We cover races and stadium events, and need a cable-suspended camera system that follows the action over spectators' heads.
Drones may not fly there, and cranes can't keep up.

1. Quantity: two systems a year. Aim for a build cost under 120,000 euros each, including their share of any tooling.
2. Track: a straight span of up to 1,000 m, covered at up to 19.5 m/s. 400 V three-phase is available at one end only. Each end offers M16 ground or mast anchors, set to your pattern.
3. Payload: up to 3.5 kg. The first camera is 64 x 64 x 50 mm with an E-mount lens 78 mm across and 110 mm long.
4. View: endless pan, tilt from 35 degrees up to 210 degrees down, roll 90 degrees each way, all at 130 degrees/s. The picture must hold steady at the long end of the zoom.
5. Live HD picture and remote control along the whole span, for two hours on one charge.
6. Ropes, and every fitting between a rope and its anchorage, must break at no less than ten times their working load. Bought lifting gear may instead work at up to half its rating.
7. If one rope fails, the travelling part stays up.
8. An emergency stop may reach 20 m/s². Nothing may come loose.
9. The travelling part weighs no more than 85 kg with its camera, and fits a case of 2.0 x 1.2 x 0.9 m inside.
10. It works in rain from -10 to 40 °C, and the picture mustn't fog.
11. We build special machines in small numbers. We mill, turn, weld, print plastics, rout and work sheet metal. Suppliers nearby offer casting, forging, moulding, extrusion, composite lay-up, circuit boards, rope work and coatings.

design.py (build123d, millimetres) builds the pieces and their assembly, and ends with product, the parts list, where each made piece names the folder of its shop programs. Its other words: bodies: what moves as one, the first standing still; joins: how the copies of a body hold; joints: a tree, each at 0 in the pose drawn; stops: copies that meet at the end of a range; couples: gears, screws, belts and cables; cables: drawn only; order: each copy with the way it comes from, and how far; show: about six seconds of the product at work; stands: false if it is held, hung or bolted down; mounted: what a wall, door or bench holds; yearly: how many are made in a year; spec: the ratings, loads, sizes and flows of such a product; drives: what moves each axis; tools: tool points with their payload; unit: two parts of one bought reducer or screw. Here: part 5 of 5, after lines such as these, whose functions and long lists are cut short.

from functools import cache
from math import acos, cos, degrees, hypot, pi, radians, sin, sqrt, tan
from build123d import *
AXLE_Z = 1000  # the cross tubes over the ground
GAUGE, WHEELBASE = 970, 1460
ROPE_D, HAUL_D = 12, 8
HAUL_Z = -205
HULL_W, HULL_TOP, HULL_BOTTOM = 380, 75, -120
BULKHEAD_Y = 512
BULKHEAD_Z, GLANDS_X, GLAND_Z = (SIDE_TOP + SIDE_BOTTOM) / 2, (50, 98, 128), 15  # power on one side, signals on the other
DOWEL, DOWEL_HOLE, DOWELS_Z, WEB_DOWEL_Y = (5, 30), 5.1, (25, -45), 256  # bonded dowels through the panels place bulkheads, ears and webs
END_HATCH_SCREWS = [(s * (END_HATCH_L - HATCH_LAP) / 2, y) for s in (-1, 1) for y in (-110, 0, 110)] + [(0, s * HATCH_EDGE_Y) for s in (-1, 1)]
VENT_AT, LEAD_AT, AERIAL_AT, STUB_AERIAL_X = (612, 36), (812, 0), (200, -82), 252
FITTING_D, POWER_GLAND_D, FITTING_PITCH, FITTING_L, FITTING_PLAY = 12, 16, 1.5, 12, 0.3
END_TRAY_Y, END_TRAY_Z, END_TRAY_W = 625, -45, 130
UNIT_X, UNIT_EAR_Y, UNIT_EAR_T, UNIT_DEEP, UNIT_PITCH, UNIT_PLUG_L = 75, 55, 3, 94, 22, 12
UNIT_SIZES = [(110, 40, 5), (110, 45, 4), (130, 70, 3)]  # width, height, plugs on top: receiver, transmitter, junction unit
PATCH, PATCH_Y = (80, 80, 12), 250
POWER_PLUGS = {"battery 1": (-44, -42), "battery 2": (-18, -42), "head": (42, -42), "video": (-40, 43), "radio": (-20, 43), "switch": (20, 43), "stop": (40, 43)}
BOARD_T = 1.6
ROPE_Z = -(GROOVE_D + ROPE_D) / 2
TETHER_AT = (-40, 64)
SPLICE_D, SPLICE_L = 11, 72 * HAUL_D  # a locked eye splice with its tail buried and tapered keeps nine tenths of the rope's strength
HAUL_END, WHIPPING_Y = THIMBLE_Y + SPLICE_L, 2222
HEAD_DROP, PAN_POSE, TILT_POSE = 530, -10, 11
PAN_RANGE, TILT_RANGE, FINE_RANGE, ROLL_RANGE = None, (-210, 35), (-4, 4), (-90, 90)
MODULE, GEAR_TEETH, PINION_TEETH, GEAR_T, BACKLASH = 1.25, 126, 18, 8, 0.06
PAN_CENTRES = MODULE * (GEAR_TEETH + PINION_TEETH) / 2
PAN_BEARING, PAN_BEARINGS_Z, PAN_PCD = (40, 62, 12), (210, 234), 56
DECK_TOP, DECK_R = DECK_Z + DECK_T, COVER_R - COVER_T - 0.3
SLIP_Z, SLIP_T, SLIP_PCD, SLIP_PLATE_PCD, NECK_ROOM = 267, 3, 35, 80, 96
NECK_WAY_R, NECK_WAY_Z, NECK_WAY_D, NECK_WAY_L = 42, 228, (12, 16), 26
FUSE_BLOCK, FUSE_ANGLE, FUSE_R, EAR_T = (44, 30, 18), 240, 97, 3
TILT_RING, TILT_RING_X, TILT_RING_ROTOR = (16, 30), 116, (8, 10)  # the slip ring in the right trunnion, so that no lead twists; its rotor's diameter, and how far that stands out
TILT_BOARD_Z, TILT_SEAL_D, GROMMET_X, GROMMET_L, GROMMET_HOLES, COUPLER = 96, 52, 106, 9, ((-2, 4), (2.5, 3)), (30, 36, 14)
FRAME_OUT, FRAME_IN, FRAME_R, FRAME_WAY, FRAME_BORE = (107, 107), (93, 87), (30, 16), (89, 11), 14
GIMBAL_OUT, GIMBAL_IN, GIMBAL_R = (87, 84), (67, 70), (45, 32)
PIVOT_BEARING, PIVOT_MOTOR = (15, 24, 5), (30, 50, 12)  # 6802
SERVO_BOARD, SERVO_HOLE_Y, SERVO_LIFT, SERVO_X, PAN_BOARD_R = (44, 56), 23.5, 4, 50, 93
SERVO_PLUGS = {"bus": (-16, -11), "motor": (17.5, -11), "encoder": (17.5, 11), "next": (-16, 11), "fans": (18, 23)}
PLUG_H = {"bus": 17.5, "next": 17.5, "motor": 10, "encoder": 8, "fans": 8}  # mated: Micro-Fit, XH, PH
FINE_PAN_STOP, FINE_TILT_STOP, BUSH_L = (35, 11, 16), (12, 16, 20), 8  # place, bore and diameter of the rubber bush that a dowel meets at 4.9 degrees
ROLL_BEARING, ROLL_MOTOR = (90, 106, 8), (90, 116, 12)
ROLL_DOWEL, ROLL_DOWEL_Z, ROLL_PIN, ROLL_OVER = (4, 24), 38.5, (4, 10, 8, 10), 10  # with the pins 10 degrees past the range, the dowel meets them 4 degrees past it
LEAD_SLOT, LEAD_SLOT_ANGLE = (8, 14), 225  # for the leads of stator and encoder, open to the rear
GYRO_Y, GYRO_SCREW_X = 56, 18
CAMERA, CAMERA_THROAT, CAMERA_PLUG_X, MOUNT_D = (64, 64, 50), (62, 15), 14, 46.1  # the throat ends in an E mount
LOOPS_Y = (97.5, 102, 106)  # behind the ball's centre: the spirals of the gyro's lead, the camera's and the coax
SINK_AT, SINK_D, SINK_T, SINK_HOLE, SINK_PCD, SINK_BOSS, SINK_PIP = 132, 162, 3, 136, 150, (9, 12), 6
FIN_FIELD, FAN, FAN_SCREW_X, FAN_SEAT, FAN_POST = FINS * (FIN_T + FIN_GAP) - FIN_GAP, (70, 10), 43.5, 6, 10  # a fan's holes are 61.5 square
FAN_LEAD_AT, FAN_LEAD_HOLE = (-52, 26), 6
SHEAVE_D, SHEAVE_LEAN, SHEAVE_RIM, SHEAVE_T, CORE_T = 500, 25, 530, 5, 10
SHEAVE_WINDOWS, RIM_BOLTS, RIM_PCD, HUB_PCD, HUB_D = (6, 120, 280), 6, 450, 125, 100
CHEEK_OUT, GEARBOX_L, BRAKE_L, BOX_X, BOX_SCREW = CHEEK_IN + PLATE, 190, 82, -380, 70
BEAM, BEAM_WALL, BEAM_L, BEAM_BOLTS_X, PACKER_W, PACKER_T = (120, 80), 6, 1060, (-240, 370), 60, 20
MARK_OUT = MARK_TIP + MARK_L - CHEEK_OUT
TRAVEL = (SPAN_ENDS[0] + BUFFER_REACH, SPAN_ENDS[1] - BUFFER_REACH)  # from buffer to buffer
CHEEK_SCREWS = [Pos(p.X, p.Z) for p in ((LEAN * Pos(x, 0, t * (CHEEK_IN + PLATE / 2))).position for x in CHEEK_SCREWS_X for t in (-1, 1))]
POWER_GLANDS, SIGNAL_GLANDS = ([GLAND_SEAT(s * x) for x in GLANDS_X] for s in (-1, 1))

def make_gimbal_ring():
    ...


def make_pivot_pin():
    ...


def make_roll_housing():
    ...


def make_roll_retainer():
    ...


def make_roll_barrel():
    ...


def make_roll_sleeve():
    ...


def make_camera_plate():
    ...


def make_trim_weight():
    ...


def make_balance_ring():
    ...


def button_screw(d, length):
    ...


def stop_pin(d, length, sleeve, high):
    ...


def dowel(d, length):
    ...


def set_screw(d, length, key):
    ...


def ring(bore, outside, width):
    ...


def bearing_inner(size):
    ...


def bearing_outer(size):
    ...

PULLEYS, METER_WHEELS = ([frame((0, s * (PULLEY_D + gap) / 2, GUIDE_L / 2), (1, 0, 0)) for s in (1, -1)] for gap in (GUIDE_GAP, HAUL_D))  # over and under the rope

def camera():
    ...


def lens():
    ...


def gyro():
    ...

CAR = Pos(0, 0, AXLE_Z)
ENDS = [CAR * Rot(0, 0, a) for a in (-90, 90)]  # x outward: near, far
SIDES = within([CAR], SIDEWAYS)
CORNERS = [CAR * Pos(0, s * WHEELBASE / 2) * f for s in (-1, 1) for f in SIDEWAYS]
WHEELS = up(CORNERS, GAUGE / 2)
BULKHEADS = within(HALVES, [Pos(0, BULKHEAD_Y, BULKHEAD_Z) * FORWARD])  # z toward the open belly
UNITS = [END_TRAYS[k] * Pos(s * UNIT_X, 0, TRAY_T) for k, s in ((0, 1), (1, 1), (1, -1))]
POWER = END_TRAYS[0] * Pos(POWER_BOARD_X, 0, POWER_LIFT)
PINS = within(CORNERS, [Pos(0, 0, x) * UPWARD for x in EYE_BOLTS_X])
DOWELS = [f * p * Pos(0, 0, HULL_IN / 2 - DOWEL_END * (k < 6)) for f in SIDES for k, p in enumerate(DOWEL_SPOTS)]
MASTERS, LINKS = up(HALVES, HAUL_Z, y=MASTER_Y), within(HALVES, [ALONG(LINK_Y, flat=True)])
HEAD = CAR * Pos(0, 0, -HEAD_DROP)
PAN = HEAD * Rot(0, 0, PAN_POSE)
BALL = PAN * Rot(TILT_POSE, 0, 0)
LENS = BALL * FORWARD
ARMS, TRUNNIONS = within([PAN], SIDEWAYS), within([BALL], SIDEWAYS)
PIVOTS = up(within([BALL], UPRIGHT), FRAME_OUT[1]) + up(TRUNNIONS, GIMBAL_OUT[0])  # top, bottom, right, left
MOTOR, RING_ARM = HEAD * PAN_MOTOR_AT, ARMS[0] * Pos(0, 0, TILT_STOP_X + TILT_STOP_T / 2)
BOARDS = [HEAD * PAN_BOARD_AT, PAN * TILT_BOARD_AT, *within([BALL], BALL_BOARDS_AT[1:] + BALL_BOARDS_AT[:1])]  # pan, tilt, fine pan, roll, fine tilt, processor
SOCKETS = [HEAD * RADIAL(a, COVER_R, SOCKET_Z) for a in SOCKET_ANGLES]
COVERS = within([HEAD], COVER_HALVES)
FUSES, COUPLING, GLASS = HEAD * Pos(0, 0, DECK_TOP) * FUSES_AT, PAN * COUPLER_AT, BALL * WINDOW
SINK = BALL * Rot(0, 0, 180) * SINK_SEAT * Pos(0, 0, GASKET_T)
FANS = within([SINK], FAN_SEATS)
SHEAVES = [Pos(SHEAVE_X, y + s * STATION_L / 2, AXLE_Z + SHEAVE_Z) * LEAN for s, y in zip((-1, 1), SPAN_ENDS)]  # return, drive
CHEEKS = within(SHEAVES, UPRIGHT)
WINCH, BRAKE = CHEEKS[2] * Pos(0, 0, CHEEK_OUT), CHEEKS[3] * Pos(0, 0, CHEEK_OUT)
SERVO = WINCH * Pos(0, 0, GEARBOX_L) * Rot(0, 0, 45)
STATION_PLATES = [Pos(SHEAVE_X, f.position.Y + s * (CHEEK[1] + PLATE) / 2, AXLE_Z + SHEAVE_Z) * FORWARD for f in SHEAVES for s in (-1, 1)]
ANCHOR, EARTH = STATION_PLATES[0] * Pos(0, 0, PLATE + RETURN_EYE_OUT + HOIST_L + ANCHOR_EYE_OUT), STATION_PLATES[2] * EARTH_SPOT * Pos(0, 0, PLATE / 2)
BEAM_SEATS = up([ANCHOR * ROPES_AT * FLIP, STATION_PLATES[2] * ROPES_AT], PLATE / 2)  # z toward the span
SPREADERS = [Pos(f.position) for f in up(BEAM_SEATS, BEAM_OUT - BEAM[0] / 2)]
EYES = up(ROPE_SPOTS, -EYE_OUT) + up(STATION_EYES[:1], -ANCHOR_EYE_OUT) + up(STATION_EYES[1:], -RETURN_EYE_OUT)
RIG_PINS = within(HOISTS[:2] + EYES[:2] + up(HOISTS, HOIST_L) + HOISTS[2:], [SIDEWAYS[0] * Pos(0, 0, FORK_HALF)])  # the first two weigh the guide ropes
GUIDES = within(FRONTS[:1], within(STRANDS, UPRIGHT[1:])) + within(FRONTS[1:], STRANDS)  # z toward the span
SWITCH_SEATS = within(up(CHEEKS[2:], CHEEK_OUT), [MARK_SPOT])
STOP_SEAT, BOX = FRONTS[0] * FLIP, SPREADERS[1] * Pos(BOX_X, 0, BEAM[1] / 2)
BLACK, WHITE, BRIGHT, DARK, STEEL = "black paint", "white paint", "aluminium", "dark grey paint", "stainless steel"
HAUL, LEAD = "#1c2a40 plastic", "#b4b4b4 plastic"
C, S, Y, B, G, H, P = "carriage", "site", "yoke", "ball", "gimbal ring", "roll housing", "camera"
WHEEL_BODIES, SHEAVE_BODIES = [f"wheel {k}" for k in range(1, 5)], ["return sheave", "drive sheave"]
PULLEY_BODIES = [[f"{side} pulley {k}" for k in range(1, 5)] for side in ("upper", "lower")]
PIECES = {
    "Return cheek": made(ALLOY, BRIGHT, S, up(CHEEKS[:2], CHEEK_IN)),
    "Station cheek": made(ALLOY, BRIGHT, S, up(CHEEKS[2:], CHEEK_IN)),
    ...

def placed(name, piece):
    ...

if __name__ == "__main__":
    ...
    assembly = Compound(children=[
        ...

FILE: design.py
        *placed("Board screw", button_screw(3, 10)),  # Board screw
        *placed("Gimbal ring", make_gimbal_ring()),  # Gimbal ring
        *placed("Fine pan dowel", dowel(*DOWEL)),  # Fine pan dowel
        *placed("Fine pan bush", ring(FINE_PAN_STOP[1], FINE_PAN_STOP[2] + 0.4, BUSH_L)),  # Fine pan bush
        *placed("Fine tilt dowel", dowel(5, 26)),  # Fine tilt dowel
        *placed("Fine tilt bush", ring(FINE_TILT_STOP[1], FINE_TILT_STOP[2] + 0.4, BUSH_L)),  # Fine tilt bush
        *placed("Roll stop pin", stop_pin(*ROLL_PIN)),  # Roll stop pin
        *placed("Roll dowel", dowel(*ROLL_DOWEL)),  # Roll dowel
        *placed("Pivot pin", make_pivot_pin()),  # Pivot pin
        *placed("Pivot bearing outer", bearing_outer(PIVOT_BEARING)),  # Pivot bearing outer
        *placed("Pivot bearing inner", bearing_inner(PIVOT_BEARING)),  # Pivot bearing inner
        *placed("Fine stator", ring(38, *PIVOT_MOTOR[1:])),  # Fine stator
        *placed("Fine rotor", ring(PIVOT_MOTOR[0], 37, 11)),  # Fine rotor
        *placed("Fine encoder", ring(38, PIVOT_MOTOR[1], 8)),  # Fine encoder
        *placed("Fine encoder disc", ring(PIVOT_MOTOR[0], 37, 7)),  # Fine encoder disc
        *placed("Roll housing", make_roll_housing()),  # Roll housing
        *placed("Roll retainer", make_roll_retainer()),  # Roll retainer
        *placed("Retainer screw", button_screw(3, 8)),  # Retainer screw
        *placed("Roll bearing outer", bearing_outer(ROLL_BEARING)),  # Roll bearing outer
        *placed("Roll bearing inner", bearing_inner(ROLL_BEARING)),  # Roll bearing inner
        *placed("Roll stator", ring(100, *ROLL_MOTOR[1:])),  # Roll stator
        *placed("Roll rotor", ring(ROLL_MOTOR[0], 99, ROLL_MOTOR[2])),  # Roll rotor
        *placed("Roll encoder", ring(100, ROLL_MOTOR[1], 8)),  # Roll encoder
        *placed("Roll encoder disc", ring(ROLL_MOTOR[0], 99, 8)),  # Roll encoder disc
        *placed("Roll barrel", make_roll_barrel()),  # Roll barrel
        *placed("Roll sleeve", make_roll_sleeve()),  # Roll sleeve
        *placed("Camera plate", make_camera_plate()),  # Camera plate
        *placed("Plate screw", button_screw(3, 10)),  # Plate screw
        *placed("Camera", camera()),  # Camera
        *placed("Camera screw", button_screw(3, 10)),  # Camera screw
        *placed("Lens", lens()),  # Lens
        *placed("Lens screw", set_screw(4, 8, 2)),  # Lens screw
        *placed("Balance ring", make_balance_ring()),  # Balance ring
        *placed("Balance screw", set_screw(4, 12, 2)),  # Balance screw
        *placed("Gyro unit", gyro()),  # Gyro unit
        *placed("Trim weight", make_trim_weight()),  # Trim weight
        *placed("Gyro screw", button_screw(4, 12)),  # Gyro screw
    ])


# ================================================================ The product
def every(*names):
    return [f"{name}-{k + 1}" for name in names for k in range(len(PIECES[name][2]))]


def way(place, local=(0, 0, 1)):
    return [round(v, 6) for v in (place * Pos(*local)).position - place.position]


def point(place, local=(0, 0, 0)):
    return [round(v, 3) for v in (place * Pos(*local)).position]


def carried_by(body):
    shares = {name: [b] if isinstance(b, str) else b for name, (_, b, _) in PIECES.items()}
    return [copy for name, b in shares.items() for k, copy in enumerate(every(name)) if b[k * len(b) // len(every(name))] == body]


def joined(kind, name, other, only=None):
    """Each copy of name with the copy of other that its share falls on, or with those listed."""
    mine, theirs = every(name), every(other)
    return [[copy, theirs[only[k] - 1 if only else k * len(theirs) // len(mine)], kind] for k, copy in enumerate(mine)]


def put(names, local=(0, 0, 1), travel=60, only=None, **more):
    """Steps for these pieces, each copy coming from its own local direction; copies of several names go in together."""
    names, steps = [names] if isinstance(names, str) else names, {}
    for k, place in enumerate(PIECES[names[0]][2]):
        if only is None or k + 1 in only:
            steps.setdefault((tuple(way(place, local)), k if len(names) > 1 else 0), []).extend(f"{name}-{k + 1}" for name in names)
    return [{"put": copies, "from": list(key[0]), "travel": travel, **more} for key, copies in steps.items()]


def first(*copies):
    return [{"put": list(copies)}]


def group(name, *steps):
    return [{"group": name, "steps": sum(steps, [])}]


def bring(name, place, local=(0, 0, 1), travel=100):
    return [{"put": [f"@{name}"], "from": way(place, local), "travel": travel}]


def spliced(name):
    return [{"put": [copy], "in_place": "tied"} for copy in every(name)]  # spliced or swaged to the eye nuts, and slipped over the open shackle


def share(k, count):
    return range((k - 1) * count + 1, k * count + 1)


BELOW = (0, 0, -1)


def station_steps(k, *plates):
    steps = group(f"sheave {k}", first(f"Sheave hub-{k}"), put("Sheave flange", BELOW, 60, [2 * k - 1]), put("Sheave core", BELOW, 60, [k]), put("Sheave lining", BELOW, 60, [k]),
                  put("Sheave flange", BELOW, 60, [2 * k]),
                  put("Hub screw", only=share(k, 6)), put("Rim screw", only=share(k, RIM_BOLTS)), put("Rim nut", only=share(k, RIM_BOLTS)))
    for n in share(k, 2):
        steps += group(f"cheek {n}", first(every("Return cheek", "Station cheek")[n - 1]), put(["Bearing unit", "Bearing unit ring"], only=[n]), put("Bearing unit washer", only=share(n, 4)), put("Bearing unit screw", only=share(n, 4)))
    guides = put(["Rope guide", "Upper pulley", "Lower pulley"], only=share(k, 2)) + put(["Measuring head", "Pinch wheel", "Measuring wheel"]) * (k == 2)
    return steps + group(f"station {k}", first(("Return shaft-1", "Drive shaft-1")[k - 1]), bring(f"sheave {k}", SHEAVES[k - 1], travel=250), put("Hub lock", travel=230, only=[k]),
                         *[bring(f"cheek {n}", CHEEKS[n - 1], travel=220) for n in share(k, 2)], put("Ring screw", travel=15, only=share(k, 4)),
                         *plates, put("Station screw", only=share(k, 2 * len(CHEEK_SCREWS))), guides, put("Buffer", only=share(k, 2)), put("Buffer screw", travel=130, only=share(k, 8)))


def eye_steps(name, k, n):
    """Copy k of an eye bolt, the n-th of all, with its backing nut run on."""
    return group(f"eye {n}", first(f"{name}-{k}"), put("Backing nut", BELOW, 200, [n]))


def beam_steps(k, fasteners):
    ropes = share(k, 2)
    return bring(f"beam {k}", BEAM_SEATS[k - 1]) + fasteners + sum((bring(f"eye {n}", EYES[n - 1], BELOW, 180) for n in ropes), []) + put("Rope nut", only=ropes)


def fork_steps(*pins):
    return put("Rope load cell", travel=70, only=pins) + put("Fork bolt", travel=70, only=[n - 2 for n in pins]) + put("Fork nut", travel=30, only=pins)

def haul_steps(k):
    """The striker is on the rope before the eye is spliced."""
    return group(f"haul end {k}", first(f"Haul eye-{k}"), put("Striker", travel=SPLICE_L, only=[k])) + bring(f"haul end {k}", LINKS[k - 1], travel=60)


def wheel_steps(k):
    return (group(f"axle {k}", first(f"Axle plug-{k}"), put("Stub axle", BELOW, 150, [k]))
            + sum((group(f"eye bolt {n}", first(f"Eye bolt-{n}"), put("Setting nut", BELOW, 180, [n])) for n in share(k, 2)), [])
            + group(f"wheel {k}", first(f"Wheel-{k}"), put("Tyre", BELOW, 40, [k]), put(["Wheel bearing outer", "Wheel bearing inner"], only=share(k, 2)), put("Wheel circlip", only=[k])))


def on_anvil(bearing, k):
    """A bearing lies with its inner ring on a tube anvil, so that pressing its shaft in loads no ball."""
    return first(f"{bearing} outer-{k}", f"{bearing} inner-{k}")


def pivot_steps(pair, drive):
    return (sum((bring(f"pivot {k}", PIVOTS[k - 1], travel=60) for k in pair), [])
            + put(["Fine stator", "Fine rotor"], only=[drive]) + put(["Fine encoder", "Fine encoder disc"], only=[drive]))


def board_steps(*boards):
    posts = [n for k in boards for n in share(k, 2)]
    return put("Board spacer", travel=15, only=posts) + put("Servo board", travel=15, only=boards) + put("Control board", travel=15) * (6 in boards) + put("Board screw", travel=20, only=posts)


HEAD_STEPS = (
    group("camera", first("Camera plate-1"), put("Camera", BELOW), put("Camera screw"), put("Gyro unit", BELOW), put("Trim weight", BELOW), put("Gyro screw"), put("Lens"))
    + group("barrel", first("Roll barrel-1"), put("Roll dowel"))
    + sum((group(f"pivot {k}", on_anvil("Pivot bearing", k), put("Pivot pin", only=[k])) for k in range(1, 5)), [])
    + group("gimbal ring", first("Gimbal ring-1"), put("Fine pan bush"))
    # The roll housing takes its pins while it is empty, on a horn anvil through its bore; its bearing, barrel and motor go in afterwards
    + group("gimbal", first("Roll housing-1"), put("Fine tilt bush"), bring("gimbal ring", LENS, BELOW), pivot_steps([3, 4], 2), put("Fine tilt dowel", BELOW),
            put(["Roll bearing outer", "Roll bearing inner"]), put("Roll retainer"), put("Retainer screw"), put("Roll stop pin"),
            bring("barrel", LENS), put("Roll sleeve", BELOW, 80), put(["Roll stator", "Roll rotor"], BELOW), put(["Roll encoder", "Roll encoder disc"], BELOW))
    + group("front shell", first("Front ball shell-1"), put("Window gasket", BELOW, 130), put("Window", BELOW, 130), put("Window bezel", BELOW, 130), put("Bezel screw"))
    + group("cooler", first("Heat sink-1"), put("Fan grommet"), put("Fan"), put("Fan screw"))
    + group("rear shell", first("Rear ball shell-1"), put("Ball vent"), put("Sink gasket"), bring("cooler", SINK), put("Sink screw"))
    # The gimbal ring takes its pins on two anvil jaws, which reach from front and rear into the gap between it and the roll housing
    # Before the shells close, the supply lead and the coax are plugged in and led out through the frame's bore; the trunnion is threaded over them,
    # its split grommet is closed round them and pushed into its inner end, and they are plugged to the tilt slip ring before that goes in
    + group("ball", first("@gimbal"), put("Tilt frame", (0, 1, 0), 100), pivot_steps([1, 2], 1), put("Fine pan dowel", BELOW), bring("camera", LENS, BELOW, 130), put("Plate screw", travel=90),
            put("Lens screw", travel=15), put("Balance ring"), put("Balance screw", travel=15), board_steps(3, 4, 5, 6),
            bring("rear shell", LENS, BELOW, 170), put("Ball gasket", travel=170), bring("front shell", LENS, travel=140), put("Ball screw"))
    + group("pan base", first("Neck-1"), put(["Pan bearing outer", "Pan bearing inner"], travel=110, only=[1]), put("Pan spacer", travel=100), put("Inner spacer", travel=100),
            put(["Pan bearing outer", "Pan bearing inner"], travel=100, only=[2]), put("Pan circlip", travel=80), put("Pan deck", BELOW), put("Deck screw"),
            put(["Pan motor", "Pan rotor"], travel=110), put("Pan motor screw"), put("Pan pinion", BELOW), put("Pinion screw", travel=10), board_steps(1), put("Fuse block"), put("Block screw", only=[1, 2]))
    + group("slip ring", first("Slip plate-1"), put(["Slip ring", "Slip ring rotor"], travel=70), put("Slip ring screw"), put("Rotor bush", BELOW, 20))
    + sum((group(f"trunnion {k}", on_anvil("Tilt bearing", k), put("Motor cup", only=[k]), put("Trunnion", only=[k]), put("Tilt grommet", BELOW, 10, [k])) for k in (1, 2)), [])
    + group("ring arm", first("Slip ring arm-1"), put("Rotor grommet", BELOW, 10))
    + group("cover", first("Pan cover-1"), put("Video socket"), put("Video nut", travel=25), put("Head socket"), put("Socket nut", travel=25), put("Skirt seal", BELOW, 20, [1]))
    + group("hatch", first("Pan hatch-1"), put("Skirt seal", BELOW, 20, [2]), put("Cover strip", (0, -1, 0), only=[1]), put("Cover strip", (0, 1, 0), only=[2]))
    + group("yoke shell", first("Front yoke shell-1"), put("Cheek strip", (0, 1, 0), only=[1]), put("Cheek strip", (0, -1, 0), only=[2]), put("Hood strip", (0, 1, 0)),
            put("Purge plug"), put("Cheek screw"))
    + group("head", first("Yoke-1"), bring("ball", PAN, BELOW, 260), put("Tilt seal", (1, 0, 0), 130), *[bring(f"trunnion {k}", TRUNNIONS[k - 1], travel=60) for k in (1, 2)],
            put("Cup screw"), put("Trunnion screw"), put(["Tilt stator", "Tilt rotor"]), put(["Tilt encoder", "Tilt encoder disc"]),
            put("Tilt stop pin", travel=30), put("Tilt stop"), put("Tilt stop screw", travel=15), put(["Tilt slip ring", "Tilt ring rotor"]), bring("ring arm", RING_ARM), put("Ring arm screw"),
            board_steps(2), put("Coupler"), put("Block screw", only=[3, 4]),
            put("Pan gear"), put("Pan shaft"), put("Pan shaft screw", travel=80), bring("pan base", HEAD), put("Pan nut", travel=80), put(["Pan encoder", "Pan encoder disc"]),
            bring("slip ring", HEAD), put("Slip plate screw"), put("Neck seal"))
    + group("head ring", first("Head ring-1"), put("Tether eye"), put("Tether nut"))
    + group("bracket", first("Cradle-1"), put("Cross plate", (0, 1, 0), 200), put("Isolator", travel=100), put("Isolator foot screw"), bring("head ring", HEAD, travel=170), put("Isolator top screw"),
            bring("head", HEAD, BELOW), put("Head screw"), put("Tie sleeve", (1, 0, 0)), put("Tie rod", travel=240), put("Eye nut")))


def bulkhead_dowels(at):
    return put("Hull dowel", only=[k + 1 for k, p in enumerate(DOWELS) if round(p.position.Y) == at * BULKHEAD_Y])


HULL_STEPS = (
    group("deck", first("Deck-1"), put("Deck nut"))
    + sum((group(f"nose {k}", first(f"Nose skin-{k}"), put("Skin nut", travel=10, only=share(k, len(END_HATCH_SCREWS))))
           + group(f"battery tray {k}", first(f"Battery tray-{k}"), put("Strap nut", only=share(k, 2)), put("Battery stop", only=share(k, 2)), put("Battery strip", (1, 0, 0), only=share(k, 2)))
           + group(f"strap {k}", first(f"Battery strap-{k}"), put("Battery pad", BELOW, 140, [k]))
           + group(f"bulkhead {k}", first(f"End bulkhead-{k}"), put("Power gland", only=share(k, 3)), put("Power gland nut", only=share(k, 3)), put("Signal gland", only=share(k, 3)),
                   put("Fitting nut", only=share(k, 3)), bulkhead_dowels(2 * k - 3)) for k in (1, 2)), [])
    + group("bulkhead 3", first("Mid bulkhead-1"), bulkhead_dowels(0))
    + group("power tray", first("Power tray-1"), put("Unit nut", only=[1, 2]), put("Power standoff", BELOW), put("Power board"), put("Power board screw"))
    + group("video tray", first("Video tray-1"), put("Unit nut", only=[3, 4, 5, 6]))
    + sum((wheel_steps(k) for k in range(1, 5)), [])
    + group("right side", first("Right panel-1"), put("Main switch"), put("Breather", only=[1, 2]), put("Lead gland", only=[2]), put("Aerial"), put("Fitting nut", only=[7, 8, 9, 13, 15]), put("Hull dowel", only=[7, 8]))
    + group("left side", first("Left panel-1"), put("Breather", only=[3, 4]), put("Lead gland", only=[1, 3]), put("Fitting nut", only=[10, 11, 12, 14]), put("Hull dowel", only=[15, 16]))
    + group("carriage", first("@left side"),
            *[bring(name, CAR, (1, 0, 0)) for name in ("bulkhead 1", "bulkhead 2", "bulkhead 3", "battery tray 1", "battery tray 2", "power tray", "video tray")], bring("right side", SIDES[0]), put("Video aerial", BELOW),
            put("Tube collar"), put("Collar screw"), put("Cross tube", travel=750), put("Web", (1, 0, 0), 320), put("Upper ear", (1, 0, 0)), put("Lower ear", (1, 0, 0)), put("Web cleat", (0, 1, 0), 100),
            put("End cleat", (1, 1, 0), 10), put("Stub aerial"),
            bring("deck", CAR), put("Edge rail", (0, -1, 0)), *[bring(f"nose {k + 1}", ENDS[k], (1, 0, 0), 380) for k in (0, 1)], put("Rub plate", BELOW), put("Rub screw"),
            *[bring(f"axle {k + 1}", CORNERS[k], travel=120) for k in range(4)], put("Upper sleeve"), put("Lower sleeve"), *[bring(f"eye bolt {k + 1}", pin, BELOW, 200) for k, pin in enumerate(PINS)], put("Eye bolt nut"),
            *[bring(f"wheel {k + 1}", CORNERS[k]) for k in range(4)], put("Axle spacer"), put("Keeper plate"), put("Axle cap"), put("Axle screw"),
            put("Control receiver", travel=140), put("Video transmitter", travel=140), put("Junction unit", travel=140),
            put("Unit screw", travel=140), put("Battery", travel=170), *[bring(f"strap {k}", CAR, travel=170) for k in (1, 2)], put("Strap screw", travel=170),
            bring("bracket", CAR, BELOW), put("Lug bolt"), put("Lug washer", travel=30), put("Lug nut", travel=30),
            bring("yoke shell", PAN, (0, -1, 0), 180), put("Rear yoke shell", (0, -1, 0), 180), put("Shell screw", travel=90),
            bring("cover", COVERS[0], (0, 1, 0), 150), bring("hatch", COVERS[1], (0, 1, 0), 150), put("Cover screw"), put("Video plug"), put("Head plug"),
            put("Mid gasket"), put("End gasket"), put("Hatch spacer"), put("Mid hatch"), put("End hatch"), put("Hatch screw"), put("Thumb screw")))

SITE_STEPS = (  # the winch station is fixed to the site first, and the ropes are pinned to it
    sum((eye_steps("Rope eye", n, n) for n in range(1, 5)), []) + eye_steps("Station eye", 1, 5) + eye_steps("Station eye", 2, 6)
    + sum((group(f"beam {k}", first(f"Spreader-{k}"), put("Beam packer", BELOW, only=share(k, 2)), put("Beam packer", only=[*share(k + 2, 2), *share(k + 4, 2)])) for k in (1, 2)), [])
    + group("anchor", first("Anchor plate-1"), beam_steps(1, put("Beam bolt", travel=210)), bring("eye 5", EYES[4], BELOW))
    + group("return end", first("Station plate-1"), bring("eye 6", EYES[5], BELOW), put("Rope washer"), put("Rope nut", only=[5]))
    + group("return front", first("Station plate-2"), put("Stop button"), put("Button nut"))
    + station_steps(1, bring("return end", STATION_PLATES[0]), bring("return front", STATION_PLATES[1], BELOW))
    + station_steps(2, put("Brake key"), put(["Brake case", "Brake disc"], travel=140), put("Brake screw", travel=120), put(["Shaft encoder", "Shaft encoder hub"]),
                    put("Winch frame", only=[1]), put("Beam sleeve", BELOW), put("Winch frame", BELOW, only=[2]), put("Frame screw"), put("Rod bush"))
    + first("@station 2") + put("Drive key") + put(["Gearbox case", "Gearbox output", "Gearbox input"], travel=110) + put("Gearbox screw", travel=220) + put(["Winch motor", "Winch rotor"], travel=100)
    + put("Winch motor screw") + beam_steps(2, put("Beam rod", travel=850) + put("Beam washer", travel=35) + put("Beam nut", travel=35)) + put("Terminal box") + put("Box screw")
    + put("Mark switch", travel=100) + put("Switch nut") + put("Earth washer") + put("Earth screw")
    + put("Chain hoist", only=[1, 2]) + fork_steps(1, 2) + put("Guide rope", BELOW) + fork_steps(5, 6) + bring("anchor", ANCHOR) + fork_steps(3, 4)
    + put("Chain hoist", only=[3]) + fork_steps(8) + bring("station 1", CAR, travel=400) + fork_steps(7) + put("Rope saddle", (-1, 0, 0), 45) + put("Saddle washer") + put("Saddle screw")
    + bring("carriage", CAR, travel=1100) + put("Keeper roller", (0, -1, 0)) + put("Keeper pin", travel=140) + put("Keeper nut")
    + put("Master ring", BELOW) + spliced("Bridle") + spliced("Safety bridle") + put("Strop") + put("Jaw pin", only=[1, 2]) + put("Load link") + put("Jaw pin", only=[3, 5])
    + haul_steps(1) + haul_steps(2) + put("Jaw pin", only=[4, 6]) + put("Sheave guard", travel=150) + put("Guard screw"))


def hinge(name, on, moves, place, local, span=None):
    return {"name": name, "type": "hinge", "on": on, "moves": moves, "at": point(place), "axis": way(place, local), **({"range": list(span)} if span else {})}


def run(body, place, *points):
    """Stops of a cable on one body: (x, y, z), with its direction after it where that is given."""
    return [(body, Vector(point(place, p[:3])), Vector(way(place, p[3:])) if len(p) > 3 else None) for p in points]


def cable(d, *runs, finish="black rubber"):
    stops = sum(runs, [])
    at = [p for _, p, _ in stops]
    chords = [(b - a).normalized() for a, b in zip(at, at[1:])]
    ways = [given or a + b for (_, _, given), a, b in zip(stops, chords[:1] + chords, chords + chords[-1:])]
    return {"d": d, "finish": finish, "through": [[body, list(p), [round(v, 4) for v in w.normalized()]] for (body, p, _), w in zip(stops, ways)]}


def wrap(k, start):
    """Half a turn of the haul rope in a sheave's groove."""
    turns = [radians(start - a) for a in range(0, 181, 30)]
    return [run(SHEAVE_BODIES[k] if n == 3 else S, SHEAVES[k], (SHEAVE_D / 2 * cos(a), SHEAVE_D / 2 * sin(a), 0, sin(a), -cos(a), 0))[0] for n, a in enumerate(turns)]


def plug(k, name, d, toward, sense=1):
    """From a plug's contacts and out of its top in a bend of three diameters, toward an angle on its board; into it if sense is -1."""
    top = BOARDS[k] * Pos(*SERVO_PLUGS[name], SERVO_LIFT + BOARD_T + PLUG_H[name]) * Rot(0, 0, toward)
    return run((C, Y, B, B, B, B)[k], top, (0, 0, 5 - PLUG_H[name], 0, 0, sense), (0, 0, 0, 0, 0, sense), (3 * d, 0, 3 * d, sense, 0, 0))[::sense]


def terminal(name, sense):
    return run(C, POWER, (*POWER_PLUGS[name], BOARD_T + 10, 0, 0, sense))


def unit(k, n, sense):
    return run(C, UNITS[k], (UNIT_PITCH * n, 0, UNIT_SIZES[k][1] + UNIT_PLUG_L, 0, 0, sense))


def junction(n, sense):
    return hull((-GLANDS_X[n], END_TRAY_Y - UNIT_DEEP / 2 - UNIT_PLUG_L, GLAND_Z, 0, sense, 0))


def through(end, seat, sense):
    """Straight through a gland in an end bulkhead; sense 1 is toward the belly."""
    return run(C, BULKHEADS[end] * seat, (0, 0, -14, 0, 0, sense), (0, 0, 28, 0, 0, sense))[::sense]


def hull(*points):
    return run(C, CAR, *points)


def alongside(x, z, sense):
    return hull(*[(x, sense * y, z, 0, sense, 0) for y in (-330, 0, 330)])


def through_neck(side, lane):
    """Four cables lie two by two in the neck's way; lane 1 is on the inside of its bend."""
    y, off, z = 2.3 * side, 2.3 * lane, NECK_WAY_Z - 2 + 2.3 * lane
    return run(C, HEAD, (-70, y, z, 1, 0, 0), (-NECK_WAY_R - off - 12, y, z, 1, 0, 0), (-NECK_WAY_R - off, y, z + 12, 0, 0, 1), (-NECK_WAY_R - off, y, SLIP_Z - 4, 0, 0, 1))


def to_slip_ring(side, lane, y):
    return through_neck(side, lane) + run(C, HEAD, (-NECK_WAY_R - 2.3 * lane, 2.3 * side, SLIP_Z + 9, 0, 0, 1), (-21, y, 292.5 + lane, 1, 0, 0), (0, y, SLIP_Z + SLIP_T + 7, 0, 0, -1))


def from_slip_ring(x, y):
    return run(Y, PAN, (x, y, SLIP_Z + SLIP_T - 50, 0, 0, -1), (x, y, 188, 0, 0, -1), (2 * x, y - 14, 174, x / 10, -1, 0))


def fuse(end, y, sense):
    return run(C, FUSES, (end * FUSE_BLOCK[0] / 2, y, 10, end * sense, 0, 0))


def coupler(end, x):
    return run(Y, COUPLING, (x, end * COUPLER[1] / 2, 9, 0, -1, 0))


def to_tilt_ring(y, d):
    """Down the right cheek, and in a bend of three diameters into the slip ring's rotor."""
    x = TILT_RING_X + TILT_RING[1] + TILT_RING_ROTOR[1]
    return run(Y, PAN, (x + 3 * d, y, 3 * d, 0, 0, -1), (x, y, 0, -1, 0, 0))


def from_tilt_ring(y):
    """From the slip ring's case through the grommet, and out along the frame's notch."""
    s = y / abs(y)
    return run(B, BALL, (TILT_RING_X, y, 0, -1, 0, 0), (GROMMET_X, y, 0, -1, 0, 0), (93.5, y + 12 * s, 0, 0, s, 0), (93.5, 30 * s, 0, 0, s, 0))


def roll_loop(y, outer, inner, start, end):
    """A flat spiral behind the camera, which opens and closes like a clock spring through the roll's range."""
    count = round((end - start) / 80)
    turns = [(radians(start + (end - start) * n / count), outer + (inner - outer) * n / count) for n in range(count + 1)]
    return [run(P if 2 * n > count else B, BALL, (r * cos(a), y, r * sin(a), -sin(a), 0, cos(a)))[0] for n, (a, r) in enumerate(turns)]


def to_camera(x, y):
    return run(P, BALL, (x, y, -6 * x / abs(x), 0, 0, x))


def to_load_pin(k):
    return run(S, Pos((RIG_PINS[k] * Pos(0, 0, 15)).position), (0, 0, 14, 0, 0, -1))


def to_roll_slot(y, aside):
    slot = LENS * Rot(0, 0, LEAD_SLOT_ANGLE)
    return run(B, slot, (104, 2 * aside, -42)) + run(H, slot, (82, aside, -35), (ROLL_MOTOR[1] / 2, aside, -y, -1, 0, 0))


def along_beam(y, d, to):
    """From the terminal box along the top of the spreader."""
    return run(S, BOX, (BOX_SCREW - 10, y, 14, 1, 0, 0)) + run(S, SPREADERS[1], *[(x, y, (BEAM[1] + d) / 2, 1, 0, 0) for x in (-240, to)])


def over_hood(side, y):
    return run(Y, PAN, (side * 20, y, 172), (side * 62, y, 163), (side * 100, y, 141), (side * 119, y, 121))


def behind(*points):
    return run(B, BALL, *[(x, 42, z) for x, z in points])


def in_front(*points):
    return run(B, BALL, *[(x, -42, z) for x, z in points])


FAN_INLET = (FAN[0] / sqrt(8), FAN[0] / sqrt(8), FAN[1] / 2)  # the middle of a fan's side


def head_feed(k, y, d):
    """From the junction unit, then under the battery tray and in a slack loop to the collar."""
    x = -128 - 14 * k
    return cable(d, junction(k, -1), through(1, POWER_GLANDS[k], 1), hull((x + 20, 390, -50), (x, 300, -92), (x, 140, -100), (x - 25, y + 110 - 70 * k, -140), (-232, y, -146),
                 (-288, y / 2 - 10, -240 - 25 * k)), run(C, SOCKETS[1 - k], (0, 28, 160, 0, -1, -0.2), (0, 0, 126, 0, 0, -1)))


# Rails, and what hangs on them:
#   25.6 V, 15 A   two packs -> a 20 A fuse and an ideal diode each -> main relay (main switch) -> head relay (the receiver's stop channel) -> 15 A fuse -> junction unit -> head socket
#                  -> fuse block, in 1.5 mm2; the leads to the main switch and the stop channel have a 1 A fuse each
#   12 V, 2.2 A    3 A fuse -> two converters on the power board -> control receiver, video transmitter; the receiver reads one load link, the junction unit the other
#   25.6 V, 3 A    fuse block -> pan board, in 0.25 mm2; its second 3 A -> two ways of the slip ring a pole -> tilt board; the RS-485 bus runs in the same cables
#   25.6 V, 7.5 A  fuse block -> four ways a pole -> coupler -> four ways a pole of the tilt slip ring -> control board -> fine pan, roll and fine tilt boards, in 0.75 mm2
#   2.5 A peak     each servo board -> its motor, cut off there by a shunt and comparator, and held to the motor's rated mean by the processor; its 5 V -> that axis' ring encoder
#   5 V, 0.6 A     control board -> gyro unit, with an RS-485 line of its own
#   12 V, 1.6 A    control board -> both fans; camera, with an RS-485 line of its own, which feeds and works the lens through its mount
#   HD-SDI         camera -> 75 ohm coax -> the coax ways of both slip rings, with the coupler between -> video socket -> junction unit -> video transmitter -> patch and stub aerials
#   400 V, 45 A    cabinet with its fuses (left out) -> terminal box -> winch motor, and earth to the frame; its 24 V -> brake, shaft encoder, measuring head, mark switches, rope load cells
# The measuring head gives the rope's own place, and a difference from the shaft encoder's is slip. A magnet in the haul rope's core sets the datum anew every 10 m, and a row of five, 50 apart,
# passes the two mark switches a braking distance before each buffer: that final limit drops drive and brakes, as the two stop buttons do, however the rope has crept on the sheave
CABLES = [
    cable(HAUL_D, hull((0, HAUL_END, HAUL_Z, 0, 1, 0)), wrap(1, 180), wrap(0, 0), hull((0, -HAUL_END, HAUL_Z, 0, 1, 0)), finish=HAUL),
    cable(4, hull((0, -1715, HAUL_Z), (40, -1735, HAUL_Z), (80, -1770, HAUL_Z)), finish=HAUL),  # tails of the strops' seizings
    cable(8, hull((0, 1172, HAUL_Z), (-35, 1172, HAUL_Z), (-62, 1177, HAUL_Z)), finish=HAUL),
    cable(4, hull((0, 1590, HAUL_Z), (30, 1600, HAUL_Z), (55, 1620, HAUL_Z)), finish=HAUL),
    *[cable(4, hull((0, s * WHIPPING_Y, HAUL_Z), (-s * 18, s * (WHIPPING_Y + 2), HAUL_Z), (-s * 34, s * (WHIPPING_Y + 8), HAUL_Z)), finish=LEAD) for s in (-1, 1)],  # and of the splices' whippings
    cable(4, hull(*[(TETHER_AT[0], *p) for p in ((10 - TETHER_AT[1], -198), (-24, -110), (0, -78, 0, 1, 0), (24, -110), (TETHER_AT[1] - 10, -198))]), finish=STEEL),  # the head's tether
    cable(8, hull((70, -300, 17, 0, -1, 0)), through(0, POWER_GLANDS[1], -1), terminal("battery 2", -1)),
    cable(8, hull((-70, 300, 17, 0, 1, 0), (30, 395, 17, 1, 0, 0)), alongside(138, 17, -1), through(0, POWER_GLANDS[2], -1), terminal("battery 1", -1)),
    cable(8, terminal("head", 1), through(0, POWER_GLANDS[0], 1), hull((-45, -405, 30, -1, 0, 0)), alongside(-138, 17, 1), through(1, POWER_GLANDS[2], -1), junction(2, 1)),
    cable(5, terminal("video", 1), hull((85, -650, 25), (5, -600, 40), (-42, -565, 20)), through(0, SIGNAL_GLANDS[0], 1), hull((40, -415, -12, 1, 0, 0)), alongside(138, -5, 1),
          through(1, SIGNAL_GLANDS[2], -1), hull((116, 595, 40)), unit(1, 1.5, -1)),
    cable(5, terminal("radio", 1), hull((25, -655, 38, -1, 0, 0)), unit(0, -2, -1)),
    cable(3, terminal("stop", 1), hull((-15, -655, 45, -1, 0, 0)), unit(0, -1, -1)),
    cable(3, hull((HULL_W / 2 - 18, -VENT_AT[0], VENT_AT[1], -1, 0, 0), (90, -640, 42)), terminal("switch", -1)),
    cable(4, unit(0, 1, 1), hull((-108, -595, 36)), through(0, SIGNAL_GLANDS[2], 1), alongside(-138, -5, 1), hull((-45, 415, -5, 1, 0, 0)), through(1, SIGNAL_GLANDS[0], -1),
          hull((10, 565, 38), (-70, 600, 58)), unit(2, -1, -1)),
    cable(4, unit(2, 1, 1), hull((-10, END_TRAY_Y, 58, 1, 0, 0)), unit(1, -1.5, -1)),
    cable(4, unit(1, 0.5, 1), hull((90, 595, 40)), through(1, SIGNAL_GLANDS[1], 1), hull((55, 400, -45), (0, 325, -77, 0, -1, 0), (0, PATCH_Y + PATCH[1] / 2, -77, 0, -1, 0))),
    cable(4, unit(1, -0.5, 1), hull((52, 650, 36), (0, 682, 32), (-90, 686, 36), (-125, 730, 48, -0.3, 1, 0), (-138, 795, 15), (-176, LEAD_AT[0], 0, -1, 0, 0), (-212, LEAD_AT[0], 0, -1, 0, 0), (-244, 798, -26),
                                    (-STUB_AERIAL_X, WHEELBASE / 2 + 22.5, -41, 0, -1, 0))),
    cable(4, unit(0, 0, 1), hull((-82, -595, 36)), through(0, SIGNAL_GLANDS[1], 1), hull((-20, -410, -50), (84, -330, -78, 0, 1, 0), (84, 150, -78, 0, 1, 0), (HULL_W / 2 - FITTING_L, *AERIAL_AT, 1, 0, 0))),
    cable(4, unit(0, 2, 1), hull((-122, -670, 42), (-125, -730, 48, 0, -1, 0), (-138, -795, 15), (-176, -LEAD_AT[0], 0, -1, 0, 0), (-212, -LEAD_AT[0], 0, -1, 0, 0), (-232, -822, -35), (-180, -845, -130),
                                 (-105, -870, -222), (-30, -985, HAUL_Z - 12), (-12, -1100, HAUL_Z - 6), (-20, -1300, HAUL_Z), (-18, -1680, HAUL_Z), (-20, -1760, HAUL_Z + 14), (-15, -1850, HAUL_Z, 0.5, -1, 0)), finish=LEAD),
    cable(4, unit(2, 0, 1), hull((-40, 660, 57), (90, 730, 48, 0.4, 1, 0), (138, 795, 15), (176, LEAD_AT[0], 0, 1, 0, 0), (212, LEAD_AT[0], 0, 1, 0, 0), (230, 828, -28), (130, 930, -125),
                                 (18, 1075, HAUL_Z + 4, -0.15, 1, 0), (19, 1300, HAUL_Z), (18, 1680, HAUL_Z), (20, 1760, HAUL_Z + 14), (15, 1850, HAUL_Z, -0.5, 1, 0))),
    head_feed(0, -100, 9), head_feed(1, 0, 7),  # supply and bus; 75 ohm coax
    cable(5, run(C, SOCKETS[1], (0, 0, -14, 0, 0, -1)), run(C, HEAD, (-104, -17, 205, 0, -0.3, 1), (-100, -44, 222)), fuse(-1, -9, -1)),
    cable(3, fuse(1, 0, 1), run(C, HEAD, (20, -92, 226), (62, -60, 238)), plug(0, "bus", 3, -95, -1)),
    cable(3, fuse(-1, 8, 1), run(C, HEAD, (-76, -48, 224), (-82, -14, 228, 0, 1, 0)), to_slip_ring(-1, 1, -3.7)),
    cable(4, fuse(-1, 0, 1), run(C, HEAD, (-85, -54, 220), (-94, -22, 221)), to_slip_ring(-1, -1, 0)),
    cable(3, run(C, SOCKETS[0], (0, 0, -14, 0, 0, -1)), run(C, HEAD, (-106, 14, 204, 0.2, -0.1, 1), (-92, 4, 222)), to_slip_ring(1, -1, 3.7)),
    cable(3, plug(0, "motor", 3, 135), run(C, HEAD, (94, 20, 235), (70, 70, 230), (22.5, PAN_CENTRES, 228, -1, 0, 0))),
    cable(3, plug(0, "encoder", 3, 100), run(C, HEAD, (94, 60, 224), (50, 108, 216), (0, 120, 216), (-60, 80, 220), (-82, 16, 228)), through_neck(1, 1),
          run(C, HEAD, (-44.3, 3, 272), (-38, 7.5, 280, 1, 0, 0), (-30, 4, SLIP_Z - 1, 0, 0, -1))),
    cable(3, from_slip_ring(-3, 0), over_hood(-1, -42), run(Y, PAN, (-140, -41, 101)), plug(1, "bus", 3, -70, -1)),
    cable(4, from_slip_ring(1, -2), over_hood(1, -48), run(Y, PAN, (130, -41, 98)), coupler(1, -7)),
    cable(3, from_slip_ring(3, 2), over_hood(1, -41), run(Y, PAN, (132, -32, 107)), coupler(1, 7)),
    cable(4, coupler(-1, -7), run(Y, PAN, (145, 31, 78), (158, 14, 52)), to_tilt_ring(GROMMET_HOLES[0][0], 4)),
    cable(3, coupler(-1, 7), run(Y, PAN, (146, 37, 90), (157, 23, 54)), to_tilt_ring(GROMMET_HOLES[1][0], 3)),
    cable(4, from_tilt_ring(GROMMET_HOLES[0][0]), run(B, BALL, (93.5, -45, 18)), in_front((88, 70), (60, 118)), plug(5, "bus", 4, -80, -1)),
    cable(3, from_tilt_ring(GROMMET_HOLES[1][0]), run(B, BALL, (96, 70, 3), (88, 100, 8)), roll_loop(LOOPS_Y[2], 58, 28, 30, 450), to_camera(-CAMERA_PLUG_X, LOOPS_Y[2])),
    cable(3, plug(1, "motor", 3, 170), run(Y, PAN, (-158, 1, 78), (-160, 0, 47, 0, 0, -1), (-151, 0, 38, 1, 0, 0))),
    cable(3, run(Y, PAN, (142, 0, -39, 1, 0, 0), (150.5, 0, -39, 1, 0, 0), (159.5, 9, -39, 0, 1, 0), (158, 34, -30), (143, 53, -5), (124, 48, 50)), over_hood(1, 42)[::-1], over_hood(-1, 42),
          run(Y, PAN, (-138, 38, 102)), plug(1, "encoder", 3, 130, -1)),
    cable(4, plug(5, "next", 4, 180), plug(2, "bus", 4, 180, -1)),
    cable(4, plug(2, "next", 4, 80), in_front((-60, 118), (-90, 70), (-94, 0), (-90, -70), (-60, -118)), plug(3, "bus", 4, -80, -1)),
    cable(4, plug(3, "next", 4, 180), plug(4, "bus", 4, 180, -1)),
    cable(3, plug(2, "motor", 3, -135), run(B, BALL, (-42, 25, 131), (-20, 22, 122), (-13, 18, FRAME_OUT[1] - 0.5, 0, 0, -1))),
    cable(3, plug(2, "encoder", 3, 90), in_front((-78, 108), (-97, 70), (-101, 0), (-97, -70), (-68, -121), (-32, -128)), run(B, BALL, (-6, -25, -119), (0, -22, 4.5 - FRAME_OUT[1], 0, 0, 1))),
    cable(3, plug(3, "motor", 3, 135), run(B, BALL, (-56, 22, -130), (-62, 42, -106)), to_roll_slot(19, 1.7)),
    cable(3, plug(3, "encoder", 3, 90), run(B, BALL, (-76, 40, -108)), to_roll_slot(26, -1.7)),
    cable(3, plug(4, "motor", 3, -90), behind((78, -108), (94, -70), (92, -35)), run(G, BALL, (90.5, 31, -9), (GIMBAL_OUT[0] + 1, 21, -4))),
    cable(3, plug(4, "encoder", 3, -135), run(B, BALL, (52, 24, -130)), behind((15, -128), (-40, -120)), run(B, BALL, (-82, 52, -88), (-94, 48, -35)),
          run(G, BALL, (-94, 30, -2, 0, -1, 0.2), (4.5 - GIMBAL_OUT[0], 21, 0, 1, 0, 0))),
    cable(3, plug(5, "motor", 3, 135), run(B, BALL, (46, 30, 131), (36, 80, 112), (22, 100, 86)), roll_loop(LOOPS_Y[1], 60, 28, 100, 630), to_camera(CAMERA_PLUG_X, LOOPS_Y[1])),
    cable(3, plug(5, "encoder", 3, 135), run(B, BALL, (52, 56, 120), (36, 88, 94)), roll_loop(LOOPS_Y[0], 84, 74, 90, 410), run(P, BALL, (5, LOOPS_Y[0], GYRO_Y + 12, -1, 0, 0))),
    cable(3, plug(5, "fans", 3, 110), run(B, BALL, (66, 62, 112), (68, 96, 76), (58, 114, 48)), run(B, FANS[1], (*FAN_INLET, -1, -1, 0))),  # the outer fan hangs on the inner one's lead
    cable(3, run(B, FANS[1], (FAN_INLET[0] + 5, FAN_INLET[1] - 5, FAN_INLET[2], 1, 1, 0)), run(B, SINK, (*FAN_LEAD_AT, -5, 0, 0, 1), (*FAN_LEAD_AT, SINK_T + 6, 0, 0, 1)),
          run(B, FANS[0], (-FAN_INLET[0] - 5, FAN_INLET[1] - 5, FAN_INLET[2], 1, -1, 0))),
    cable(22, run(S, BOX, (-25, 50, 35, 0, 1, 0), (-35, 200, 90)), run(S, SERVO, (-150, 110, 400), (-55, 110, 425, 1, 0, 0))),
    *[cable(7, along_beam(y, 7, 380), run(S, SPREADERS[1], (480 - y, 120, z, 0, 1, 0)), run(S, BRAKE, *end))
      for y, z, end in ((32, 46, [(0, -190, 50), (0, -132, 50, 0, 1, 0)]), (22, 44, [(-50, -120, 140), (0, -36, 125, 0, 1, 0)]))],
    cable(4, along_beam(12, 4, 390), run(S, SPREADERS[1], (476, 120, 43, 0, 1, 0), (440, 490, 45)), run(S, SWITCH_SEATS[1], (0, -20, 70), (0, 0, MARK_OUT, 0, 0, -1))),
    cable(4, run(S, BOX, (30, 50, 20, 0, 1, 0), (90, 400, 0)), run(S, SWITCH_SEATS[0], (-30, 0, 80), (0, 0, MARK_OUT, 0, 0, -1))),
    cable(5, along_beam(-25, 5, 220), run(S, GUIDES[3] * METER_WHEELS[1], (0, -100, 80), (0, 0, 40, 0, 0, -1))),
    cable(5, along_beam(-35, 5, 440), run(S, SPREADERS[1], (510, -72, 46)), to_load_pin(0)),
    cable(5, run(S, BOX, (-40, -50, 20, 0, -1, 0)), to_load_pin(1)),
    cable(6, run(S, BOX, (BOX_SCREW - 10, 30, 40, 1, 0, 0)), run(S, EARTH, (-50, 0, 12), (-6, 0, 3.2, 1, 0, 0)), finish="#78a028 plastic"),  # earth, 10 mm2
]

product = {
    "name": "Cable camera",
    "yearly": 2,
    "pieces": {name: {**({} if "bought" in what else {"folder": name.lower().replace(" ", "_")}), **what} for name, (what, _, _) in PIECES.items()},

    "bodies": {body: carried_by(body) for body in (S, C, *WHEEL_BODIES, *SHEAVE_BODIES, *sum(PULLEY_BODIES, []), "winch rotor", "pan rotor", Y, B, G, H, P)},
    "joins": [
        # The hull is placed by its dowels and pockets and bonded with epoxy, on faces that were masked from the paint; gaskets and pads are self-adhesive
        *[[copy, panel, "glue"] for panel in every("Right panel", "Left panel") for copy in every("Mid bulkhead", "End bulkhead", "Battery tray", "Power tray", "Video tray", "Deck", "Nose skin")],
        *[[copy, ("Right panel-1", "Left panel-1")[2 * k // len(every(name))], "glue"] for name in ("Web", "Upper ear", "Lower ear", "Web cleat", "End cleat", "Edge rail", "Hull dowel") for k, copy in enumerate(every(name))],
        *joined("glue", "Upper ear", "Web"), *joined("glue", "Lower ear", "Web"), *joined("glue", "Web cleat", "Web"), *joined("glue", "End cleat", "Web"), *joined("glue", "Edge rail", "Deck"),
        *joined("glue", "Nose skin", "End bulkhead"), *joined("glue", "Deck", "Mid bulkhead"), *joined("glue", "Battery stop", "Battery tray"), *joined("glue", "Battery strip", "Battery stop"),
        *joined("glue", "Tube collar", "Cross tube"), *joined("glue", "Axle plug", "Cross tube"), *joined("glue", "Mid gasket", "Deck"), *joined("glue", "End gasket", "Nose skin"),
        *joined("glue", "Battery pad", "Battery strap"), *joined("glue", "Video aerial", "Battery tray", [2]), *joined("glue", "Stub aerial", "Cross tube", [2]),
        *joined("glue", "Sheave lining", "Sheave core"), *joined("glue", "Cheek strip", "Front yoke shell"), *joined("glue", "Hood strip", "Front yoke shell"),
        ["Skirt seal-1", "Pan cover-1", "glue"], ["Skirt seal-2", "Pan hatch-1", "glue"], *joined("glue", "Cover strip", "Pan hatch"),
        # The serrated shanks of nuts and standoffs clinch the sheet
        *joined("press", "Deck nut", "Deck"), *joined("press", "Skin nut", "Nose skin"), *joined("press", "Strap nut", "Battery tray"), *joined("press", "Power standoff", "Power tray"),
        *[[copy, "Power tray-1" if k < 2 else "Video tray-1", "press"] for k, copy in enumerate(every("Unit nut"))],
        *joined("press", "Rod bush", "Winch frame", [2, 2]), *joined("press", "Stub axle", "Axle plug"), *joined("glue", "Tyre", "Wheel"),
        *joined("glue", "Beam rod", "Rod bush"), *joined("glue", "Beam nut", "Beam rod"),  # threadlocker, so that a rod and its nut can't turn out together
        *joined("glue", "Beam packer", "Spreader", [1, 1, 2, 2] * 3),  # so that none can drop from a mast while it is rigged
        *joined("glue", "Striker", "Haul eye"),  # on the thimble's spigot
        *joined("weld", "Cross plate", "Cradle"),  # TIG fillets
        *joined("linked", "Bridle", "Eye nut", [1, 3, 4, 6]), *joined("linked", "Safety bridle", "Eye nut", [2, 5]), *joined("linked", "Bridle", "Master ring"), *joined("linked", "Safety bridle", "Master ring"),
        *joined("linked", "Strop", "Master ring"), *joined("linked", "Strop", "Load link"), *joined("linked", "Haul eye", "Load link"),  # each eye lies in a jaw that its screw pin closes
        *joined("press", "Head plug", "Head socket"), *joined("press", "Video plug", "Video socket"), *joined("press", "Lens", "Camera"),  # bayonets; the lens's is an E mount with a throat of 46.1
        # Bearing seats, but for the pivots', the yoke's, the roll bearing's and the hubs', are drawn and programmed at their nominal size; the tool offsets bring them to k5 and K7
        # The pan shaft's and the stub axles' are g6: each slides into its inner rings, which a nut or a screw clamps
        # Neither ring of the roll bearing is pressed; the rotor is bonded while it holds the sleeve and the inner ring against the barrel's flange
        *joined("press", "Wheel bearing outer", "Wheel"), *joined("press", "Pan bearing outer", "Neck"),
        *joined("press", "Tilt bearing inner", "Trunnion"), *joined("press", "Pivot bearing inner", "Pivot pin"),
        # Retaining compound takes up the play of the pivots' outer rings
        *[[f"Pivot bearing outer-{k}", "Tilt frame-1" if k < 3 else "Gimbal ring-1", "glue"] for k in range(1, 5)],
        *[[f"Pivot pin-{k}", "Gimbal ring-1" if k < 3 else "Roll housing-1", "press"] for k in range(1, 5)],
        *joined("press", "Tilt seal", "Trunnion"), *joined("press", "Tilt grommet", "Trunnion"), *joined("press", "Neck seal", "Neck"),
        *joined("press", "Rotor bush", "Pan shaft"), *joined("press", "Rotor bush", "Slip ring rotor"), *joined("press", "Rotor grommet", "Slip ring arm"), *joined("press", "Rotor grommet", "Tilt ring rotor"),
        *joined("press", "Fine pan dowel", "Tilt frame"), *joined("press", "Fine tilt dowel", "Gimbal ring"), *joined("press", "Roll dowel", "Roll barrel"),
        *joined("press", "Fine pan bush", "Gimbal ring"), *joined("press", "Fine tilt bush", "Roll housing"),
        # Frameless motors, ring encoders and the tilt slip ring are bonded with retaining compound
        *joined("glue", "Tilt slip ring", "Trunnion"), *joined("glue", "Pan encoder", "Neck"), *joined("glue", "Pan encoder disc", "Pan shaft"),
        *joined("glue", "Tilt stator", "Motor cup", [2]), *joined("glue", "Tilt rotor", "Trunnion", [2]), *joined("glue", "Tilt encoder", "Motor cup"), *joined("glue", "Tilt encoder disc", "Trunnion"),
        *[[f"{name}-{k + 1}", seat, "glue"] for name in ("Fine stator", "Fine encoder") for k, seat in enumerate(("Tilt frame-1", "Gimbal ring-1"))],
        *joined("glue", "Fine rotor", "Pivot pin", [1, 3]), *joined("glue", "Fine encoder disc", "Pivot pin", [2, 4]),
        *joined("glue", "Roll stator", "Roll housing"), *joined("glue", "Roll encoder", "Roll housing"), *joined("glue", "Roll rotor", "Roll barrel"), *joined("glue", "Roll encoder disc", "Roll barrel"),
        *joined("press", "Fan grommet", "Heat sink"), *joined("glue", "Sink gasket", "Rear ball shell"),
        *joined("glue", "Ball gasket", "Rear ball shell"), *joined("glue", "Window gasket", "Front ball shell"), *joined("glue", "Ball vent", "Rear ball shell"), *joined("glue", "Purge plug", "Front yoke shell"),
        *joined("press", "Hub lock", "Sheave hub"), ["Hub lock-1", "Return shaft-1", "press"], ["Hub lock-2", "Drive shaft-1", "press"],  # its screws draw its cones tight on both
        *joined("press", "Drive key", "Drive shaft"), *joined("press", "Brake key", "Drive shaft"),
        *joined("press", "Gearbox input", "Winch rotor"), *joined("glue", "Shaft encoder hub", "Drive shaft"),  # each has a clamping hub of its own
        # Every screw and nut without a lock nut or nylon insert, the pan nut too, goes in with medium threadlocker
    ],
    "joints": [
        {"name": "travel", "type": "slide", "on": S, "moves": C, "at": [0, 0, AXLE_Z + ROPE_Z], "axis": [0, 1, 0], "range": list(TRAVEL)},
        *[hinge(body, C, body, place, (0, 0, 1)) for body, place in zip(WHEEL_BODIES, WHEELS)],
        *[hinge(body, S, body, place, (0, 0, 1)) for body, place in zip(SHEAVE_BODIES, SHEAVES)],
        *[hinge(body, S, body, place, (0, 0, 1)) for name in ("Upper pulley", "Pinch wheel", "Lower pulley", "Measuring wheel") for body, place in zip(*PIECES[name][1:])],
        hinge("winch rotor", S, "winch rotor", WINCH, (0, 0, 1)),
        hinge("pan", C, Y, HEAD * Pos(0, 0, PAN_BEARINGS_Z[0]), (0, 0, 1), PAN_RANGE),
        hinge("pan rotor", C, "pan rotor", MOTOR * Pos(0, 0, DECK_TOP), (0, 0, 1)),
        hinge("tilt", Y, B, BALL, (-1, 0, 0), [a + TILT_POSE for a in TILT_RANGE]),
        hinge("fine pan", B, G, BALL, (0, 0, 1), FINE_RANGE),
        hinge("fine tilt", G, H, BALL, (-1, 0, 0), FINE_RANGE),
        hinge("roll", H, P, LENS, (0, 0, 1), ROLL_RANGE),
    ],
    "stops": [{"joint": "travel", "at": end, "between": [f"Striker-{k + 1}", f"Buffer-{2 * k + 1}"]} for k, end in enumerate(TRAVEL)],
    "couples": [
        *[{"follows": body, "drive": "travel", "between": [f"Tyre-{k + 1}", f"Guide rope-{k % 2 + 1}"], "friction": True} for k, body in enumerate(WHEEL_BODIES)],
        *[{"follows": body, "drive": "travel", "ratio": -degrees(2 / SHEAVE_D), "cable": True} for body in SHEAVE_BODIES],  # the rope lies half round each lining and grips by friction
        {"follows": "winch rotor", "drive": "drive sheave", "ratio": 4, "between": ["Gearbox input-1", "Gearbox output-1"], "unit": True},
        {"follows": "pan rotor", "drive": "pan", "ratio": -GEAR_TEETH / PINION_TEETH, "between": ["Pan pinion-1", "Pan gear-1"]},
    ],
    "drives": [  # the head's peaks are what its motors give at the 2.5 A that their boards limit them to
        {"joint": "travel", "by": ["Winch motor-1", "Winch rotor-1"], "rated": 1080, "peak": 3000, "speed": 19500, "brake": True},
        {"joint": "pan", "by": ["Pan motor-1", "Pan rotor-1"], "rated": 3.1, "peak": 6.4, "speed": 130},
        {"joint": "tilt", "by": ["Tilt stator-1", "Tilt rotor-1"], "rated": 1.4, "peak": 2.3, "speed": 130},
        {"joint": "fine pan", "by": ["Fine stator-1", "Fine rotor-1"], "rated": 0.3, "peak": 0.57, "speed": 130},
        {"joint": "fine tilt", "by": ["Fine stator-2", "Fine rotor-2"], "rated": 0.3, "peak": 0.57, "speed": 130},
        {"joint": "roll", "by": ["Roll stator-1", "Roll rotor-1"], "rated": 0.9, "peak": 1.7, "speed": 130},
    ],
    "tools": [{"on": "Camera plate-1", "at": point(BALL), "payload_kg": 3.5}],
    "cables": CABLES,
    "order": HEAD_STEPS + HULL_STEPS + SITE_STEPS,
    "show": [
        {"move": {"travel": -600, "pan": 50, "tilt": -25}, "seconds": 1.2},
        {"move": {"travel": 1400, "pan": -130, "tilt": -60, "fine pan": 3, "fine tilt": -3}, "seconds": 2.2},
        {"move": {"tilt": -170, "roll": 90, "fine pan": -3, "fine tilt": 3}, "seconds": 1.2},
        {"move": {"travel": 0, "pan": 0, "tilt": 0, "roll": 0, "fine pan": 0, "fine tilt": 0}, "seconds": 2},
    ],
    "stands": False,
    "mounted": ["Anchor plate-1", "Winch frame-2"],  # by six and by four M16 to the site's anchors
    "spec": {
        "grams": 76000 + 280000,  # my estimate: the carriage's 76 kg, and the two stations
        "volts": 25.6,
        "loads": [
            {"on": "Eye nut-6", "newtons": 3500, "way": [0, 1, 0]},  # half of a strand's 7 kN in an emergency stop of 20 m/s2: the loop's 4.5, the carriage's 1.6 and the rope's 0.9
            {"on": "Neck-1", "newtons": 450, "way": [0, 1, 0], "at": point(HEAD, (0, 0, 78))},  # the head in that stop, at its centre of mass
            {"on": "Return shaft-1", "newtons": 9000, "way": [0, 1, 0]},  # both strands of the loop
            *[{"on": copy, "newtons": 11000, "way": way(eye, BELOW)} for copy, eye in zip(every("Rope eye"), EYES)],  # the guide ropes' tension
            {"on": "Buffer-3", "newtons": 15000, "way": [0, 1, 0]},  # an overrun at 3 m/s
        ],
    },
}
